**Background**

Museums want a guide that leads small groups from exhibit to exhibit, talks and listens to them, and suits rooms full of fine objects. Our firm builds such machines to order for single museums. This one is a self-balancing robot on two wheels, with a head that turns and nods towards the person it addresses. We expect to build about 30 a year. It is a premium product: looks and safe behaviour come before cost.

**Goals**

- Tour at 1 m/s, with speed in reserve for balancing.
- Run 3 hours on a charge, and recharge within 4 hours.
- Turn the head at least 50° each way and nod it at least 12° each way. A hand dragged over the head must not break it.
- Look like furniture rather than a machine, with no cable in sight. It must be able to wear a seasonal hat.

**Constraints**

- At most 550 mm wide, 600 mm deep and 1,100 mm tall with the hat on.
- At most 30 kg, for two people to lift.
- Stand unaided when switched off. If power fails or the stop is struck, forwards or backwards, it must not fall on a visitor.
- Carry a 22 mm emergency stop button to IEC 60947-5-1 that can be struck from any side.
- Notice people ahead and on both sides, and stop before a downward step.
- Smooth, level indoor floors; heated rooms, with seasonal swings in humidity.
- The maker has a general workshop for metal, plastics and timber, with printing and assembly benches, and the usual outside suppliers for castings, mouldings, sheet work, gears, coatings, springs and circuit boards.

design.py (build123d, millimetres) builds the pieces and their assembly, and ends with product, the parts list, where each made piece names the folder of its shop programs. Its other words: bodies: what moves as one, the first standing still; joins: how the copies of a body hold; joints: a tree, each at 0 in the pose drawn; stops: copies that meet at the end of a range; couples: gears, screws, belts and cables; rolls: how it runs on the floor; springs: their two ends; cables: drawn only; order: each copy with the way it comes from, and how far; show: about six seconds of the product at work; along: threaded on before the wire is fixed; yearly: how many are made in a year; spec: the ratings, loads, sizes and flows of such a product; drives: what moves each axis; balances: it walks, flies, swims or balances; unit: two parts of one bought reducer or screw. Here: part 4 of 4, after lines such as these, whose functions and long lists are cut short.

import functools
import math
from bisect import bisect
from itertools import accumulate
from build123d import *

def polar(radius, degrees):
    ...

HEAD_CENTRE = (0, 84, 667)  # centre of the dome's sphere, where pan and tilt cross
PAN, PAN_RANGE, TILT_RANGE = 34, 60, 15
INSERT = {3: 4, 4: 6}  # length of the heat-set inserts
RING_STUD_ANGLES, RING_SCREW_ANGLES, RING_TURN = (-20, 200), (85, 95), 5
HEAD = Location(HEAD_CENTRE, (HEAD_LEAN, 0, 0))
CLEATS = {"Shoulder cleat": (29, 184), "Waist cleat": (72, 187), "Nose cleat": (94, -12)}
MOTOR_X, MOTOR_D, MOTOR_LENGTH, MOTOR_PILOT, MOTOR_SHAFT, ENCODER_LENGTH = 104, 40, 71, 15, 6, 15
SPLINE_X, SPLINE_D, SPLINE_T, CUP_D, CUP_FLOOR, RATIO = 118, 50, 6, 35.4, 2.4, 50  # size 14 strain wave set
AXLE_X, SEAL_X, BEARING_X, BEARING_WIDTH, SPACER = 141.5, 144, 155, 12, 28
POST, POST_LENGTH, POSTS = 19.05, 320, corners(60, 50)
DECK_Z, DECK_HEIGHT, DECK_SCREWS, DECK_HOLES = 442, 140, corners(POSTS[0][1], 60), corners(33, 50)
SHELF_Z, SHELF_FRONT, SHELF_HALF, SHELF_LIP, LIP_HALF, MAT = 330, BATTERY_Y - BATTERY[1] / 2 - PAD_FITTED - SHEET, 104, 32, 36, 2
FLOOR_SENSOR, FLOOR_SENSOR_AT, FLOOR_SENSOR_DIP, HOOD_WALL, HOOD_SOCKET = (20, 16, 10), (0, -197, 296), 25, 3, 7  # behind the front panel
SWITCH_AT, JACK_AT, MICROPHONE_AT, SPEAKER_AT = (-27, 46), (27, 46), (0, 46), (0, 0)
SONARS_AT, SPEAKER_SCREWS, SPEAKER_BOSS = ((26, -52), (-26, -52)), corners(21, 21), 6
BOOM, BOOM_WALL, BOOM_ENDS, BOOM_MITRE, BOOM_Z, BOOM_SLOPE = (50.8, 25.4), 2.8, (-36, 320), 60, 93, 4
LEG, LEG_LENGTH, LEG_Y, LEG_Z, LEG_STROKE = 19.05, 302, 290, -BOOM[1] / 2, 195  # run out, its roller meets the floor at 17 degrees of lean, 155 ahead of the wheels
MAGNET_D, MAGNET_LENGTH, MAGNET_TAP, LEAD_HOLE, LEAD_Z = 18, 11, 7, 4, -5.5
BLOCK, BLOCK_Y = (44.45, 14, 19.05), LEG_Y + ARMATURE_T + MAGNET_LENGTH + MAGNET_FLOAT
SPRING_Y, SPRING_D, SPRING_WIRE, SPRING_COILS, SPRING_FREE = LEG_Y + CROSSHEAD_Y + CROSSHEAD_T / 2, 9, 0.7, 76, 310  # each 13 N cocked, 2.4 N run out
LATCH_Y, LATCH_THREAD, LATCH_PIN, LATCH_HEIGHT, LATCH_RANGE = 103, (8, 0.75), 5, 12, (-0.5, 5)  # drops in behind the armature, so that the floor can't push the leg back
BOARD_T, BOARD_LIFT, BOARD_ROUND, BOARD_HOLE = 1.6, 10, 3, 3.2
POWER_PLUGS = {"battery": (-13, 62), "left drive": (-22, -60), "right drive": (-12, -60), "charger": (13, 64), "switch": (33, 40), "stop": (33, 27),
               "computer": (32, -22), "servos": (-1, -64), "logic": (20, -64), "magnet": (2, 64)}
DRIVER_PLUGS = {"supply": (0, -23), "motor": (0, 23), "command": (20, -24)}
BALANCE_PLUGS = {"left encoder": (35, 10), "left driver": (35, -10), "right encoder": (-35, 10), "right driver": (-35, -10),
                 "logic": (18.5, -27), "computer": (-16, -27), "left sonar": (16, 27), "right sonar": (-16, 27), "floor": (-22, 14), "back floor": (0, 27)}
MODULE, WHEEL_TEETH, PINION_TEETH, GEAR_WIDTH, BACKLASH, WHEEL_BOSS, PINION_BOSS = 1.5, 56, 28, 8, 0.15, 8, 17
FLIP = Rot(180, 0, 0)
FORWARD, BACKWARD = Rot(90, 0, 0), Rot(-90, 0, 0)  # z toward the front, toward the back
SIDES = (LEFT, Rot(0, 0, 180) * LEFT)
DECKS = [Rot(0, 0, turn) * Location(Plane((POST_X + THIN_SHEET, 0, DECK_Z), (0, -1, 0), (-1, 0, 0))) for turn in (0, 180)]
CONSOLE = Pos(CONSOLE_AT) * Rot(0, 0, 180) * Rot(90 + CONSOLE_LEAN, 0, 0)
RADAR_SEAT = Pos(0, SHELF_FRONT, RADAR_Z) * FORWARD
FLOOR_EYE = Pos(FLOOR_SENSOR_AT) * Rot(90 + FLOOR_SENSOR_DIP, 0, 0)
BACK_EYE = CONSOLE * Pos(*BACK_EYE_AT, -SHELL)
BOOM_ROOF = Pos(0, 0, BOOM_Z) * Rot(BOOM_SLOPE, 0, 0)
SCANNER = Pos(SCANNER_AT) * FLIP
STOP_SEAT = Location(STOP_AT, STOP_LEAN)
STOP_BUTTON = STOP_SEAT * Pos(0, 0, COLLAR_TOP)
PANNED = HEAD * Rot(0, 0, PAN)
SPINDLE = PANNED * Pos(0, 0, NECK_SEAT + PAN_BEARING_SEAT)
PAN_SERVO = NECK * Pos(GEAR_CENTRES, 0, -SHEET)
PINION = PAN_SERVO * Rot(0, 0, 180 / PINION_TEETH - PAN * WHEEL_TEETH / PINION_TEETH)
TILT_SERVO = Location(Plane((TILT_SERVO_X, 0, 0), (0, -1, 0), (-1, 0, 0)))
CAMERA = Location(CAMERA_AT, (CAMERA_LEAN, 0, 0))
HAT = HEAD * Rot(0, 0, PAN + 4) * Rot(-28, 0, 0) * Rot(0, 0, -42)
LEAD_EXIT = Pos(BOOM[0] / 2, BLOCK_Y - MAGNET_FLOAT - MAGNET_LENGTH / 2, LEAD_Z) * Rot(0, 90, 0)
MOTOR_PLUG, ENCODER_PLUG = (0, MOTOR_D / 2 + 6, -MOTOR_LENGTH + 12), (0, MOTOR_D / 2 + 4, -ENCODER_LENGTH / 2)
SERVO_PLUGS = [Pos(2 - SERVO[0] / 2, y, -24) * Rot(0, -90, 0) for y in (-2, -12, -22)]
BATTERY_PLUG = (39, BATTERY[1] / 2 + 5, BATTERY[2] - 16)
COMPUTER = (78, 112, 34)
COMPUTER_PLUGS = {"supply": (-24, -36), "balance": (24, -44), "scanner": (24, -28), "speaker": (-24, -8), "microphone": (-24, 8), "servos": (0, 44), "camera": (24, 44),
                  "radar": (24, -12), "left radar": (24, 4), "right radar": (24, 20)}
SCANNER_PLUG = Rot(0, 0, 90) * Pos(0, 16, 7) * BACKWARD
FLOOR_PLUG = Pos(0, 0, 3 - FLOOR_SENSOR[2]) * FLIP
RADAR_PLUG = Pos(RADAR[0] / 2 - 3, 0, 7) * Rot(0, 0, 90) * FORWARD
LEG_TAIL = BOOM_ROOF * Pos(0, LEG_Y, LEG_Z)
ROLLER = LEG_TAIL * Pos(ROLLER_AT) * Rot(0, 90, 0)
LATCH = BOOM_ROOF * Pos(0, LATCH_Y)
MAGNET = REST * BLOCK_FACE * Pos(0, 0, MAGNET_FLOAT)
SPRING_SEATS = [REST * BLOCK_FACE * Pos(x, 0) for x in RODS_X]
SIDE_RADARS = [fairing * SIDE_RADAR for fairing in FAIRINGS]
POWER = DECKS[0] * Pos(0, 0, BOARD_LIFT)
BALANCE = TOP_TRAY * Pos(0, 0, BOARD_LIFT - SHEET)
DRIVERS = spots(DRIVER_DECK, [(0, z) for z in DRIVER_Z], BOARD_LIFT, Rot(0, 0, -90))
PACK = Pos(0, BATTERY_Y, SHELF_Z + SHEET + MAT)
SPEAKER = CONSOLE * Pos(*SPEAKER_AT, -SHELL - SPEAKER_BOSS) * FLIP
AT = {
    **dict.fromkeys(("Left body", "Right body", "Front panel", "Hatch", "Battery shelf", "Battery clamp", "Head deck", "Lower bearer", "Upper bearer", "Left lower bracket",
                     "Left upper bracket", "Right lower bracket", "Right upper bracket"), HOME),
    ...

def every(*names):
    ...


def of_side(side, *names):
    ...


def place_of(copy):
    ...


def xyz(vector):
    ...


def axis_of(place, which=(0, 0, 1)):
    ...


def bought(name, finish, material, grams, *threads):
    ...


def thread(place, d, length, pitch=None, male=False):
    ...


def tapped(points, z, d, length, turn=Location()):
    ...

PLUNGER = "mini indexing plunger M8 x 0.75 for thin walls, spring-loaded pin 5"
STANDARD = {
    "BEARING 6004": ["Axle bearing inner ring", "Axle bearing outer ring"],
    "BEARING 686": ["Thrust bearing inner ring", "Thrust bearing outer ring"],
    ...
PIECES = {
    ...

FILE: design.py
    "Latch body": bought(PLUNGER, "zinc steel", "steel", 5, thread(Location(), LATCH_THREAD[0], BOOM_WALL, LATCH_THREAD[1], True)),
    "Latch pin": bought(PLUNGER, "blackened steel", "steel", 5),
    "Ring stud": bought("wide low-head shoulder screw 4 x 2.5, M3, head 10", "stainless steel", "stainless steel", 1, thread(Location(), 3, INSERT[3], male=True)),
    "Grommet": bought("rubber grommet for a 22 hole", "black rubber", "rubber", 3), "Bracket washer": bought("washer ISO 7093 M4", "steel", "steel", 0.8),

    "Battery": bought("LiFePO4 battery pack 25.6 V 12 Ah, 307 Wh, with protection board and thermistor", "dark grey plastic", "ABS", 3000),
    "Battery strap": bought("hook and loop strap 38 wide", "black plastic", "fabric", 25),
    "Computer": bought("fanless computer with Wi-Fi, 12 V 10 W", "black paint", "aluminium", 350, *tapped(DECK_HOLES, 0, 3, 6, FLIP)),
    "Scanner": bought("planar laser scanner, 12 m, USB 5 V 1 W", "black plastic", "ABS", 47),
    "Radar": bought("60 GHz radar sensor, 120 x 120 degrees, 8 m, USB 5 V 2 W", "black plastic", "ABS", 15),
    "Floor sensor": bought("time-of-flight sensor, 8 x 8 zones over 45 degrees, 4 m, serial, 5 V 0.5 W", "black plastic", "ABS", 4),
    "Camera": bought("USB camera module 8 x 12, 170 degree lens, 5 V 0.5 W", "black plastic", "ABS", 3),
    "Speaker": bought("loudspeaker 52 x 52, 8 ohm 3 W", "black paint", "steel", 70), "Microphone": bought("electret microphone 9.7 x 5", "aluminium", "aluminium", 1),
    "Sonar": bought("ultrasonic sensor M18 x 1, 5 V", "black plastic", "ABS", 15, thread(Location(), 18, 24, 1, True)),
    "Sonar nut": bought("lock nut M18 x 1", "black plastic", "PA6", 2, thread(FLIP, 18, 4, 1)),
    "Stop button": bought("emergency stop button 22 mm, two break contacts, 30 V 3 A", "red plastic", "PA6", 40, thread(Location(), 22, 14, 1, True)),
    "Stop button nut": bought("ring nut M22 x 1", "black plastic", "PA6", 3, thread(FLIP, 22, 5, 1)),
    "Hat": bought("felt Christmas hat", "#f0281e plastic", "felt", 25), "Hat trim": bought("felt Christmas hat", "white plastic", "felt", 10),
    "Bobble": bought("felt Christmas hat", "white plastic", "felt", 3),
    **{name: {"bought": size} for size, names in STANDARD.items() for name in names},
    **{name: {"bought": "ISO7380 M3x8", "finish": "blackened steel"} for name in ("Cover screw", "Cap screw")},
}
PIECES = {name: piece | {"folder": name.lower().replace(" ", "_")} if "folder" in piece else piece for name, piece in PIECES.items()}

SIDE_NAMES = ("left", "right")
TURNING = ("Flexspline", "Flexspline screw", "Axle", "Axle bearing inner ring", "Inner spacer", "Key", "Hub", "End washer", "End screw", "Wheel dish", "Wheel screw", "Tyre")
BODIES = {
    "frame": every("Top tray"),
    **{f"{name} wheel": of_side(k, *TURNING) for k, name in enumerate(SIDE_NAMES)},
    **{f"{name} rotor": of_side(k, "Motor rotor", "Wave generator", "Set screw", "Thrust bearing inner ring", "Thrust spacer", "Generator washer", "Generator screw")
       for k, name in enumerate(SIDE_NAMES)},
    "leg": every("Drop leg", "Roller pin", "Crosshead", "Armature", "Armature screw"), "roller": every("Leg roller"), "latch": every("Latch pin"),
    "pinion": every("Pan servo horn", "Pan pinion", "Pinion screw"),
    "neck": every("Spindle", "Pan bearing inner ring", "Pan wheel", "Spindle screw", "Yoke", "Tilt bearing outer ring", "Tilt servo", "Tilt servo screw"),
    "head": every("Tilt servo horn", "Horn hub", "Horn screw", "Coupling cross", "Tilt axle", "Tilt bearing inner ring", "E-clip", "Dome carrier", "Carrier pin",
                  "Dome insert", "Dome screw", "Dome", "Left eye", "Right eye"),
}


def joined(how, copies, hosts):
    """Each of the copies to its host, shared out evenly."""
    return [[copy, hosts[k * len(hosts) // len(copies)], how] for k, copy in enumerate(copies)]


LUGS = every("Bridge lug")
# Every screw in metal on the drives, chassis and neck goes in with medium threadlocker; each motor's face is bedded in flange sealant.
JOINS = [
    # clinch nuts and standoffs are pressed until the sheet flows into their undercut, which is not drawn
    *[join for name, host in (
        ("Top tray nut", "Top tray"), ("Balance standoff", "Top tray"), ("Bottom tray nut", "Bottom tray"), ("Driver standoff", "Driver deck"),
        ("Radar nut", "Battery shelf"), ("Neck nut", "Head deck")) for join in joined("press", every(name), every(host))],
    *joined("press", every("Power standoff"), ["Side deck-1"]),
    # the inserts are knurled, and melted in with a hot tip
    *[join for name, host in (("Dome insert", "Dome carrier"), ("Fairing insert", "Bridge lug"), ("Cap insert", "Cap lug"))
      for join in joined("press", every(name), every(host))],
    *joined("press", every("Cover insert"), LUGS[::2]), *joined("press", every("Bearer insert"), every("Lower bearer", "Upper bearer")),
    *joined("press", every("Cleat insert"), every(*CLEATS)),
    # the seal's rubber jacket and the k6 seats are tight by their standards, and drawn at the nominal size
    *[join for name, host in (("Lip seal", "Sleeve"), ("Axle bearing inner ring", "Axle")) for join in joined("press", every(name), every(host))],
    *[join for name, host in (("Tilt bearing outer ring", "Yoke"), ("Carrier pin", "Tilt axle"), ("Carrier pin", "Dome carrier"), ("Roller pin", "Drop leg"))
      for join in joined("press", every(name), every(host))],
    ["Main switch-1", "Hatch-1", "snap"], *joined("overmould", every("Tyre"), every("Wheel dish")),
    *joined("glue", every("Ring insert"), every("Left body", "Right body")), *joined("glue", every("Collar insert"), every("Right body")),  # knurled, and set in epoxy
    *[join for name, host in (
        ("Left lower bracket", "Left body"), ("Left upper bracket", "Left body"), ("Right lower bracket", "Right body"), ("Right upper bracket", "Right body"),
        ("Dowel", "Left body"), ("Lower bearer", "Front panel"), ("Upper bearer", "Front panel"), ("Left eye", "Dome"), ("Right eye", "Dome"), ("Felt strip", "Ring"),
        ("Bezel", "Ring"), ("Cap lug", "Fairing"), ("Side disc", "Fairing cap"), ("Battery mat", "Battery shelf"), ("Radar lug", "Fairing"), ("Spring rod", "Boom block"),
        ("Crosshead", "Drop leg"))
      for join in joined("glue", every(name), every(host))],
    *joined("glue", LUGS[:3] + LUGS[4:7], every("Upper cover")), *joined("glue", LUGS[3::4], every("Left lower cover", "Right lower cover")),
    *joined("glue", every(*CLEATS), every("Left body")), *joined("glue", every("Leg buffer"), every("Left leg guide", "Right leg guide")),
    *joined("glue", every("Battery pad"), every("Battery shelf", "Battery clamp", "Driver deck", "Driver deck")),
    ["Camera-1", "Bezel-1", "glue"], ["Microphone-1", "Hatch-1", "glue"], ["Floor sensor-1", "Lower bearer-1", "glue"], ["Floor sensor-2", "Hatch-1", "glue"],  # soft silicone, which peels off when they are changed
    ["Hat trim-1", "Ring-1", "glue"],  # double-sided tape, for the season only; the dome turns and nods under the brim
    ["Battery strap-1", "Battery-1", "tie"],  # drawn tight through a buckle and closed by hook and loop
]


def first(*copies):
    return {"put": list(copies)}


def put(copies, way, travel):
    return {"put": copies if isinstance(copies, list) else [copies], "from": xyz(way), "travel": travel}


def fit(copies, travel=30, along=(0, 0, 1)):
    """Each copy comes in along its own axis; those that lie parallel share a step."""
    ways = {}
    for copy in copies:
        ways.setdefault(tuple(axis_of(place_of(copy), along)), []).append(copy)
    return [put(parallel, way, travel) for way, parallel in ways.items()]


def group(name, *steps):
    return {"group": name, "steps": list(steps)}


BELOW = (0, 0, -1)
W, U = Vector(axis_of(HEAD)), Vector(axis_of(PANNED, (1, 0, 0)))
AHEAD = Vector(axis_of(BOOM_ROOF, (0, -1, 0)))


def drive_steps(k):
    side, outward, its = SIDE_NAMES[k], Vector(axis_of(SIDES[k])), functools.partial(of_side, k)
    rings = list(zip(its("Axle bearing inner ring"), its("Axle bearing outer ring")))
    return [
        group(f"{side} spindle", first(*its("Sleeve")), put(its("Lip seal"), -outward, 40), put(its("Axle"), -outward, 120), put(list(rings[0]), outward, 80),
              put(its("Inner spacer"), outward, 70), put(its("Outer spacer"), outward, 70), put(list(rings[1]), outward, 40), *fit(its("Key"), 30, (1, 0, 0)),
              put(its("Bearing cap"), outward, 30), *fit(its("Bearing cap screw")), put(its("Circular spline"), -outward, 20), *fit(its("Spline screw")),
              put(its("Flexspline"), -outward, 35), *fit(its("Flexspline screw"), 40)),
        group(f"{side} motor", first(*its("Motor flange")), put(its("Thrust bearing inner ring", "Thrust bearing outer ring"), -outward, 15),
              put(its("Motor stator", "Motor rotor"), -outward, 35), *fit(its("Motor screw")), put(its("Thrust spacer"), outward, 25), put(its("Wave generator"), outward, 20),
              *fit(its("Generator washer")), *fit(its("Generator screw")), *fit(its("Set screw"), 45), put(its("Encoder"), -outward, 20), *fit(its("Encoder screw")),
              put(its("O-ring"), outward, 20)),
        # the wave generator goes last into the meshed splines, turning slowly
        group(f"{side} drive", first(f"@{side} spindle"), put(f"@{side} motor", -outward, 25), put(its("Side plate"), -outward, 100), *fit(its("Sleeve screw"), 140)),
    ]


def cover_steps(k):
    side, outward, its = SIDE_NAMES[k], Vector(axis_of(SIDES[k])), functools.partial(of_side, k)
    lugs, cap_lugs = its("Bridge lug"), its("Cap lug")
    cover_inserts = dict(zip(lugs[::2], fit(its("Cover insert"))))
    return [
        *[group(lug, first(lug), *fit([insert]), *[cover_inserts[lug]] if lug in cover_inserts else []) for lug, insert in zip(lugs, its("Fairing insert"))],
        group(f"{side} radar", first(*its("Radar lug")), *fit([f"Radar-{k + 2}"]), *fit(its("Side radar screw"))),
        group(f"{side} fairing", first(*its("Fairing")), put(f"@{side} radar", outward, 30), *[put(f"@{lug}", -outward, 20) for lug in lugs], *fit(its("Fairing screw"), 100),
              put(f"{side.title()} lower cover-1", -outward, 160), *fit(its("Cover screw"), 100), put(its("Upper cover"), -outward, 160)),
        put(f"@{side} fairing", outward, 250), *fit(its("Lug screw"), 140),
        group(f"{side} tyred dish", first(*its("Wheel dish")), put(its("Tyre"), outward, 55)),
        group(f"{side} wheel", first(*its("Hub")), put(f"@{side} tyred dish", outward, 55), *fit(its("Wheel screw"))),
        put(f"@{side} wheel", outward, 60), put(its("End washer"), outward, 20), *fit(its("End screw")),
        *[group(lug, first(lug), *fit([insert])) for lug, insert in zip(cap_lugs, its("Cap insert"))],
        group(f"{side} cap", first(*its("Fairing cap")), put(its("Side disc"), outward, 10), *[put(f"@{lug}", -outward, 30) for lug in cap_lugs], *fit(its("Cap screw"))),
        put(f"@{side} cap", outward, 30),
    ]


def ladder(k, *fittings):
    """A side deck squares and clocks its two posts before they are stood on the tray."""
    posts = [post for post, (x, _) in zip(every("Post"), POSTS) if (x < 0) == k]
    return group(f"{SIDE_NAMES[k]} ladder", first(f"Side deck-{k + 1}"), *fittings, put(posts, axis_of(DECKS[k]), 50), *fit(of_side(k, "Deck screw")))


ORDER = [
    *drive_steps(0), *drive_steps(1),
    ladder(0, *fit(every("Power standoff"), 15, BELOW), *fit(every("Power board")), *fit(every("Power board screw"))),
    ladder(1, *fit(every("Computer")), *fit(every("Computer screw"))),
    group("top tray", first("Top tray-1"), *fit(every("Top tray nut"), 10), *fit(every("Balance standoff"), 15, BELOW), *fit(every("Grommet"), 10),
          *fit(every("Balance board")), *fit(every("Balance board screw")), *[put(f"@{side} ladder", (0, 0, 1), 30) for side in SIDE_NAMES], *fit(every("Post foot screw"), 45)),
    group("leg", first("Drop leg-1"), put("Leg roller-1", AHEAD, 30), *fit(every("Roller pin")), put("Crosshead-1", (1, 0, 0), 45), put("Armature-1", -AHEAD, 20),
          *fit(every("Armature screw"))),
    group("block", first("Boom block-1"), *fit(every("Holding magnet")), *fit(every("Magnet O-ring")), *fit(every("Magnet screw")), *fit(every("Spring rod")),
          *fit(every("Leg spring"), 310)),
    group("rest", first("Boom-1"), put(every("Boom hanger"), (0, 0, 1), 20), *fit(every("Boom screw"), 45), put("@block", -AHEAD, 330), *fit(every("Rest bar")),
          *fit(every("Rest screw"), 40), *fit(every("Rest foot"), 40, BELOW), put("@leg", AHEAD, 340), put(every("Leg buffer"), AHEAD, 70),
          put(every("Left leg guide", "Right leg guide"), AHEAD, 60), *fit(every("Guide screw"), 120), put(every("Latch body", "Latch pin"), axis_of(LATCH), 40),
          *fit(every("Lead bush")), *fit(every("Scanner arm"), 50), *fit(every("Arm screw")), *fit(every("Scanner"), 40), *fit(every("Scanner screw"), 45)),
    group("bottom tray", first("Bottom tray-1"), *fit(every("Bottom tray nut"), 10), put("@rest", BELOW, 30), *fit(every("Hanger screw"), 45)),
    first("@left drive"), put("@top tray", (-1, 0, 0), 120), put("@bottom tray", (-1, 0, 0), 120), *fit(of_side(0, "Chassis screw"), 140),
    put("@right drive", (-1, 0, 0), 100), *fit(of_side(1, "Chassis screw"), 140),
    group("driver deck", first("Driver deck-1"), *fit(every("Driver standoff"), 15, BELOW), *fit(every("Battery pad")[2:])),
    put("@driver deck", (0, -1, 0), 40), *fit(every("Driver deck screw")),
    *fit(every("Driver board"), 140), *fit(every("Driver board screw"), 140),
    group("shelf", first("Battery shelf-1"), *fit(every("Radar nut"), 10), *fit(["Radar-1"]), *fit(every("Radar screw")), *fit(every("Battery mat")), *fit(["Battery pad-1"])),
    put("@shelf", (0, -1, 0), 50), *fit(every("Shelf screw"), 140),
    group("tilt servo", first(*every("Tilt servo", "Tilt servo horn")), *fit(every("Horn hub")), *fit(every("Horn screw"))),
    group("carrier", first("Dome carrier-1"), *fit(every("Dome insert"))),
    group("yoke", first("Yoke-1"), *[put([f"Tilt bearing inner ring-{n}", f"Tilt bearing outer ring-{n}"], way, 60) for n, way in ((1, U), (2, -U))],
          put("@carrier", W, 45), put("Tilt axle-1", U, 110), *fit(every("E-clip"), 40, (-1, 0, 0)), *fit(every("Carrier pin"), 45),
          put("Coupling cross-1", U, 60), put("@tilt servo", U, 60), *fit(every("Tilt servo screw"))),
    group("neck", first("Head deck-1"), *fit(every("Neck nut")), put(every("Pan servo", "Pan servo horn"), -W, 20), *fit(every("Pan servo screw")),
          *fit(every("Pan housing")), put(every("Pan bearing inner ring", "Pan bearing outer ring"), W, 20), put("Spindle-1", -W, 30), *fit(every("Bearing clamp")),
          *fit(every("Housing screw")), *fit(every("Pan pinion")), *fit(every("Pinion screw")), *fit(every("Pan wheel")), put("@yoke", W, 30), *fit(every("Spindle screw"), 90)),
    put("@neck", (0, 0, 1), 40), *fit(every("Post head screw")),
    group("dome", first("Dome-1"), put(every("Left eye", "Right eye"), -W, 110)), put("@dome", W, 30), *fit(every("Dome screw")),
    *[group(cleat, first(cleat), *fit([insert])) for cleat, insert in zip(every(*CLEATS), every("Cleat insert"))],
    group("left half", first("Left body-1"), put(every("Left lower bracket", "Left upper bracket"), (-1, 0, 0), 190), put(every("Dowel"), (-1, 0, 0), 20),
          *[put(f"@{cleat}", axis_of(place_of(cleat), BELOW), 20) for cleat in every(*CLEATS)], *fit(of_side(0, "Ring insert")), *fit(["Ring stud-1"])),
    group("stop button", first("Stop collar-1"), *fit(every("Stop button"), 55), *fit(every("Stop button nut"), 40)),
    group("right half", first("Right body-1"), put(every("Right lower bracket", "Right upper bracket"), (1, 0, 0), 190),
          *fit(of_side(1, "Ring insert") + every("Collar insert")), *fit(["Ring stud-2"]), put("@stop button", axis_of(STOP_SEAT), 55), *fit(every("Collar screw"))),
    put("@left half", (1, 0, 0), 250), put("@right half", (-1, 0, 0), 250), *fit(every("Cleat screw")),
    *fit(every("Bracket washer"), 170, (0, *polar(1, 84))), *fit(every("Bracket screw"), 170),  # the washers come in aslant, under the pan servo
    group("ring", first("Ring-1"), *fit(every("Bezel")), *fit(every("Camera"), 20, BELOW), put("Felt strip-1", -W, 20)),
    put("@ring", W, 110) | {"turn": {"at": list(HEAD_CENTRE), "axis": xyz(W), "angle": RING_TURN}}, *fit(every("Ring screw")),
    *cover_steps(0), *cover_steps(1),
    {"put": ["Battery-1"], "path": [[0, 0, SHELF_LIP], [0, -160, 0]]}, {"put": ["Battery strap-1"], "in_place": "threaded"},
    group("battery clamp", first("Battery clamp-1"), *fit(["Battery pad-2"])), put("@battery clamp", (0, -1, 0), 170), *fit(every("Clamp screw"), 170),
    *[step for k, bearer in enumerate(every("Lower bearer", "Upper bearer"))
      for step in (group(bearer, first(bearer), *fit(of_side(k, "Bearer insert")), *fit(every("Floor sensor")[k:1], HOOD_SOCKET + 2, BELOW)), put(f"@{bearer}", (0, -1, 0), 170))],
    *fit(every("Bearer screw")), put("Front panel-1", (0, -1, 0), 170),
    group("hatch", first("Hatch-1"), *fit(every("Main switch", "Charging socket", "Sonar"), 55),
          *fit(every("Socket nut", "Sonar nut", "Microphone", "Speaker"), 45), *fit(every("Speaker screw")), *fit(["Floor sensor-2"], 45, BELOW)),
    put("@hatch", (0, 1, 0), 230), *fit(every("Hatch screw"), 140),
    put(every("Hat", "Hat trim", "Bobble"), axis_of(HAT), 60),
]


def cable(d, colour, start, *rest, on_neck=0):
    """From one plug to another by way of some points; the last on_neck of them turn with the neck."""
    *via, end = rest
    points = [start.position, *(p.position if isinstance(p, Location) else Vector(p) for p in via), end.position]
    ways = [axis_of(start), *(xyz(((c - b).normalized() + (b - a).normalized()).normalized()) for a, b, c in zip(points, points[1:], points[2:])), axis_of(end, BELOW)]
    return {"d": d, "finish": f"{colour} rubber", "through": [["neck" if k >= len(points) - on_neck else "frame", xyz(p), way] for k, (p, way) in enumerate(zip(points, ways))]}


def pair(d, start, *rest):
    """Two single wires side by side."""
    *via, end = rest
    return [cable(d, colour, start * Pos(0, way * d), *[Vector(p) + (0, 0, way * d) for p in via], end * Pos(0, -way * d)) for colour, way in (("red", 1), ("black", -1))]


def power(plug):
    return POWER * Pos(*POWER_PLUGS[plug], BOARD_T)


def balance(plug):
    return BALANCE * Pos(*BALANCE_PLUGS[plug], BOARD_T)


def driver(k, plug):
    return DRIVERS[k] * Pos(*DRIVER_PLUGS[plug], BOARD_T)


def computer(plug):
    return AT["Computer"][0] * Pos(*COMPUTER_PLUGS[plug], COMPUTER[2] - 4)


def console(at, depth):
    return CONSOLE * Pos(*at, -depth) * FLIP


def drive_cables(k):
    side, s = SIDE_NAMES[k], 1 - 2 * k
    return [
        cable(5, "red", power(f"{side} drive"), *(((28, 0, 392),), ((28, 2, 412), (23, -12, 462)))[k], driver(k, "supply")),
        cable(3, "grey", balance(f"{side} driver"), *(((30, -12, 350),), ((-14, -10, 340), (12, -18, 440)))[k], driver(k, "command")),
        cable(5, "red", driver(k, "motor"), *(((-12, -14, 380), (44, -4, 312)), ((-20, -16, 458), (-22, -6, 372), (-50, -4, 312)))[k], (s * 58, -3, 268), (s * 57, -3, 242),
              AT["Motor stator"][k] * Pos(MOTOR_PLUG) * BACKWARD),
        cable(3, "grey", AT["Encoder"][k] * Pos(ENCODER_PLUG) * BACKWARD, (s * 44, 8, 224), (s * 62, 3, 246), (s * 65, 3, 272),
              (s * 60, 4, 286), (s * 49, 7, 290), (s * 39, 9, 285), (s * 35, 10, 273), balance(f"{side} encoder")),
        cable(3, "black", SIDE_RADARS[k] * RADAR_PLUG, *[(s * x, s * y, z) for x, y, z in (
            (227, 36, 375), (214, 50, 376), (185, 45, 374), (163, 34, 345), (159, 24, 280), (160, 16, 226), (150, 14, 210), (138, 10, 220), (125, 4, 246), (108, 0, 254),
            (92, 0, 256), (78, -s * 8, 274), (62, -s * 18, 304))], *(((24, 14, 335), (-8, 30, 420)), ((-30, 30, 345), (-18, 32, 430)))[k], computer(f"{side} radar")),
    ]


# Supply: battery 25.6 V, 25 A fuse on the power board; charging socket 29.2 V 4 A, through its own fuse and diode.
#   With the main switch off and the relays open, nothing draws on the pack.
# Drive rail: 25.6 V, 25 A peak, through two 30 A DC relays in series. The balance board tries each for a weld, and precharges the rail before the second closes.
#   Each wheel motor (5 A, 12 A peak): its driver board, by a 2 x 1.5 mm2 lead. There are no friction brakes and no fans.
# Stop: the stop button, the main switch and a plugged-in charger each make the balance board brake to a halt and sit back on the rest's feet.
#   Each contact of the button also starts a timer of its own, which opens one relay 1.8 s later, whatever the boards do.
#   The open relay lays 10 ohm across the drive rail, which brakes both motors through their bridges' diodes.
# Drop leg: its magnet (60 mA, fused) hangs between the two relays. The stop timers, a reset or watchdog of the balance board, and a dead pack or fuse all release it,
#   and the board opens the relays itself on a following error or at 8 degrees of forward lean. The springs run the leg out in 0.12 s, and the latch drops in behind it:
#   unpowered, the robot is caught both ways. At start-up the keeper lifts the latch and pushes the leg home.
# Servo rail: 12 V 3 A converter on the drive rail, so that the stop cuts it too. Both servos hang on one chain, commanded by the computer,
#   with their current limits at 0.6 A (pan) and 1.1 A (tilt).
# Logic rail: 25.6 V behind the main switch, and held on beside it until the relays have opened. It feeds their coils and two converters:
#   12 V 2 A for the computer with its USB loads (1.7 A); 5 V 1 A for the balance board, which reads both encoders, both sonars and both floor sensors, and commands the drivers.
# USB and audio from the computer: balance board, three radars, scanner, camera, microphone, speaker.
# Sensing: the radars guard 300 degrees ahead and beside the wheels at any lean, and the sonars the back; the scanner only maps the walls.
#   The balance board drives no faster than it can stop on the floor that the floor sensors have seen, ahead or behind, and halts on a knock, which its gyro, accelerometer and motor currents show.
# The looms are tied to the posts, decks and boom and clipped in the fairings, and those to the hatch are 200 longer, so that it can be laid aside; ties and slack are not drawn
CABLES = [
    cable(6, "red", PACK * Pos(BATTERY_PLUG) * BACKWARD, (30, -18, 496), power("battery")),
    *drive_cables(0), *drive_cables(1),
    *pair(1.6, power("switch"), (30, -5, 478), (27, 60, 478), console(SWITCH_AT, 17.1)),
    cable(4, "yellow", power("stop"), (22, -8, 476), (-10, 70, 528), (-18, 165, 600), (-28, 204, 660), (-32, 228, 720), (-34, 240, 752), (-33, 248, 775), (-20, 246, 797),
          STOP_BUTTON * Pos(10, 0, -32) * Rot(0, 90, 0)),  # clipped to the wood below and above the sweep of the dome's edge
    *pair(1.6, power("charger"), (15, 5, 503), (-22, 70, 488), console(JACK_AT, 13)),
    cable(3, "red", power("computer"), computer("supply")),
    cable(3, "red", power("logic"), (22, -22, 350), balance("logic")),
    cable(3, "grey", balance("computer"), (-10, -5, 360), computer("balance")),
    cable(3, "grey", balance("left sonar"), (20, 35, 350), console(SONARS_AT[1], 26)),
    cable(3, "grey", balance("right sonar"), (-20, 35, 350), console(SONARS_AT[0], 26)),
    cable(3, "grey", balance("back floor"), (0, 35, 350), BACK_EYE * FLOOR_PLUG),
    *pair(1.2, computer("speaker"), (-2, 15, 436), SPEAKER * Pos(0, 0, 22)),
    *pair(1.2, computer("microphone"), (-4, 35, 464), AT["Microphone"][0] * Pos(0, 0, 5)),
    cable(3, "black", SCANNER * SCANNER_PLUG, (-78, 120, 90), (-66, 118, 113), (-38, 112, 119), (-20, 94, 122), (-22, 77, 146), (-23, 77, 228), (-23, 64, 260), (-23, 44, 285),
          (-22, 18, 365), computer("scanner")),
    cable(2.4, "red", MAGNET * Rot(0, 0, 35) * Pos(MAGNET_D / 2, 0, MAGNET_LENGTH / 2) * Rot(0, 90, 0), *[BOOM_ROOF * LEAD_EXIT * Pos(0, 0, z) for z in (-9, -4, 2, 5)],
          *[BOOM_ROOF * Pos(p) for p in ((39, 288, -4), (30, 260, 4), (19, 215, 3), (19, 170, 3), (19, 125, 3), (19, 108, 5))], (19, 92, 118),
          (21, 77, 146), (21, 77, 228), (21, 64, 260), (26, 46, 285), (34, 28, 365), (36, 22, 470), power("magnet")),
    cable(3, "grey", FLOOR_EYE * FLOOR_PLUG, (0, -165, 303), (-8, -80, 293), (-18, -20, 296), (-22, 8, 285), balance("floor")),
    cable(3, "black", RADAR_SEAT * RADAR_PLUG, (34, -187, 346), (46, -182, 336), (44, -160, 321), (34, -120, 316), (32, -76, 299),
          (16, -52, 298), (-8, -30, 330), (-12, -18, 400), computer("radar")),
    cable(2, "black", HEAD * CAMERA * Pos(0, 0, -10) * FLIP, HEAD * Pos(0, -177, 87), HEAD * Pos(-8, -205, 40), (-34, -102, 556), (-36, -84, 536),
          (-36, -50, 535), (-14, 5, 512), computer("camera")),  # it keeps outside the sweep of the dome's edge
    cable(3, "red", power("servos"), (12, -15, 430), (12, 50, 520), (15, 95, 552), PAN_SERVO * SERVO_PLUGS[2]),
    cable(3, "grey", computer("servos"), (-8, 25, 505), (5, 100, 548), PAN_SERVO * SERVO_PLUGS[1]),
    cable(3, "black", PAN_SERVO * SERVO_PLUGS[0], HEAD * Pos(15, 0, -102), HEAD * Pos(0, 0, -80), *[PANNED * Pos(p) for p in ((0, 0, -46), (3, 22, -25), (25, 44, -20), (56, 38, -16))],
          PANNED * TILT_SERVO * SERVO_PLUGS[1], on_neck=5),
]


def hinge(name, on, moves, at, axis, **more):
    return {"name": name, "type": "hinge", "on": on, "moves": moves, "at": xyz(at), "axis": xyz(axis), **more}


def slide(name, at, axis, stroke, **more):
    return hinge(name, "frame", name, at, axis, range=list(stroke), **more) | {"type": "slide"}


product = {
    "name": "Two-wheeled museum guide robot",
    "yearly": 30,
    "pieces": PIECES,
    "bodies": BODIES,
    "joins": JOINS,
    "joints": [
        *[hinge(f"{side} {part}", "frame", f"{side} {part}", (SIDES[k] * Pos(0, 0, x)).position, (1, 0, 0))
          for k, side in enumerate(SIDE_NAMES) for part, x in (("wheel", BEARING_X), ("rotor", MOTOR_X))],
        hinge("pan", "frame", "neck", SPINDLE.position, W, range=[-PAN_RANGE - PAN, PAN_RANGE - PAN]),
        hinge("pinion", "frame", "pinion", PINION.position, W),
        hinge("tilt", "neck", "head", HEAD_CENTRE, U, range=[-TILT_RANGE, TILT_RANGE]),
        slide("leg", LEG_TAIL.position, AHEAD, (0, LEG_STROKE), holds_by=every("Holding magnet", "Armature")),
        slide("latch", LATCH.position, axis_of(LATCH, BELOW), LATCH_RANGE, after={"leg": LEG_STROKE}),
        hinge("roller", "leg", "roller", ROLLER.position, (1, 0, 0)),
    ],
    "stops": [
        {"joint": "leg", "at": 0, "between": ["Armature-1", "Holding magnet-1"]}, {"joint": "leg", "at": LEG_STROKE, "between": ["Crosshead-1", "Leg buffer-1"]},
        *[{"joint": "latch", "at": end, "between": ["Latch pin-1", "Latch body-1"]} for end in LATCH_RANGE],
    ],
    "springs": [{"copy": copy, "from": ["frame", xyz(seat.position)], "to": ["leg", xyz((seat * Pos(0, 0, BLOCK_Y - SPRING_Y)).position)]}
                for copy, seat in zip(every("Leg spring"), SPRING_SEATS)],
    "couples": [
        *[{"follows": f"{side} rotor", "drive": f"{side} wheel", "ratio": -RATIO, "between": of_side(k, "Wave generator", "Flexspline"), "unit": True} for k, side in enumerate(SIDE_NAMES)],
        {"follows": "pinion", "drive": "pan", "ratio": -WHEEL_TEETH / PINION_TEETH, "between": every("Pan pinion", "Pan wheel")},
    ],
    "drives": [
        *[{"joint": f"{side} wheel", "by": of_side(k, "Motor stator", "Motor rotor"), "rated": 5.4, "peak": 12.5, "speed": 510, "brake": False} for k, side in enumerate(SIDE_NAMES)],
        {"joint": "pan", "by": every("Pan servo", "Pan servo horn"), "rated": 1, "peak": 2, "speed": 120, "brake": False},
        {"joint": "tilt", "by": every("Tilt servo", "Tilt servo horn"), "rated": 1, "peak": 2, "speed": 90, "brake": False},
    ],
    "rolls": {"along": [0, -1, 0], "wheels": [["left wheel", "Tyre-1"], ["right wheel", "Tyre-2"]]},
    "balances": True,  # it parks leaning back on the two feet of its rest; the drop leg catches it ahead
    "cables": CABLES,
    "order": ORDER,
    "show": [
        {"move": {"roll": 500, "pan": -PAN}, "seconds": 1.6}, {"move": {"pan": -PAN - 55}, "seconds": 0.8}, {"move": {"tilt": TILT_RANGE}, "seconds": 0.4},
        {"move": {"tilt": -TILT_RANGE}, "seconds": 0.6}, {"move": {"pan": 20, "tilt": 10}, "seconds": 1.2}, {"move": {"roll": 0, "pan": 0, "tilt": 0}, "seconds": 1.6},
    ],
    "spec": {"grams": 25000, "volts": 25.6, "run_hours": 3},
}
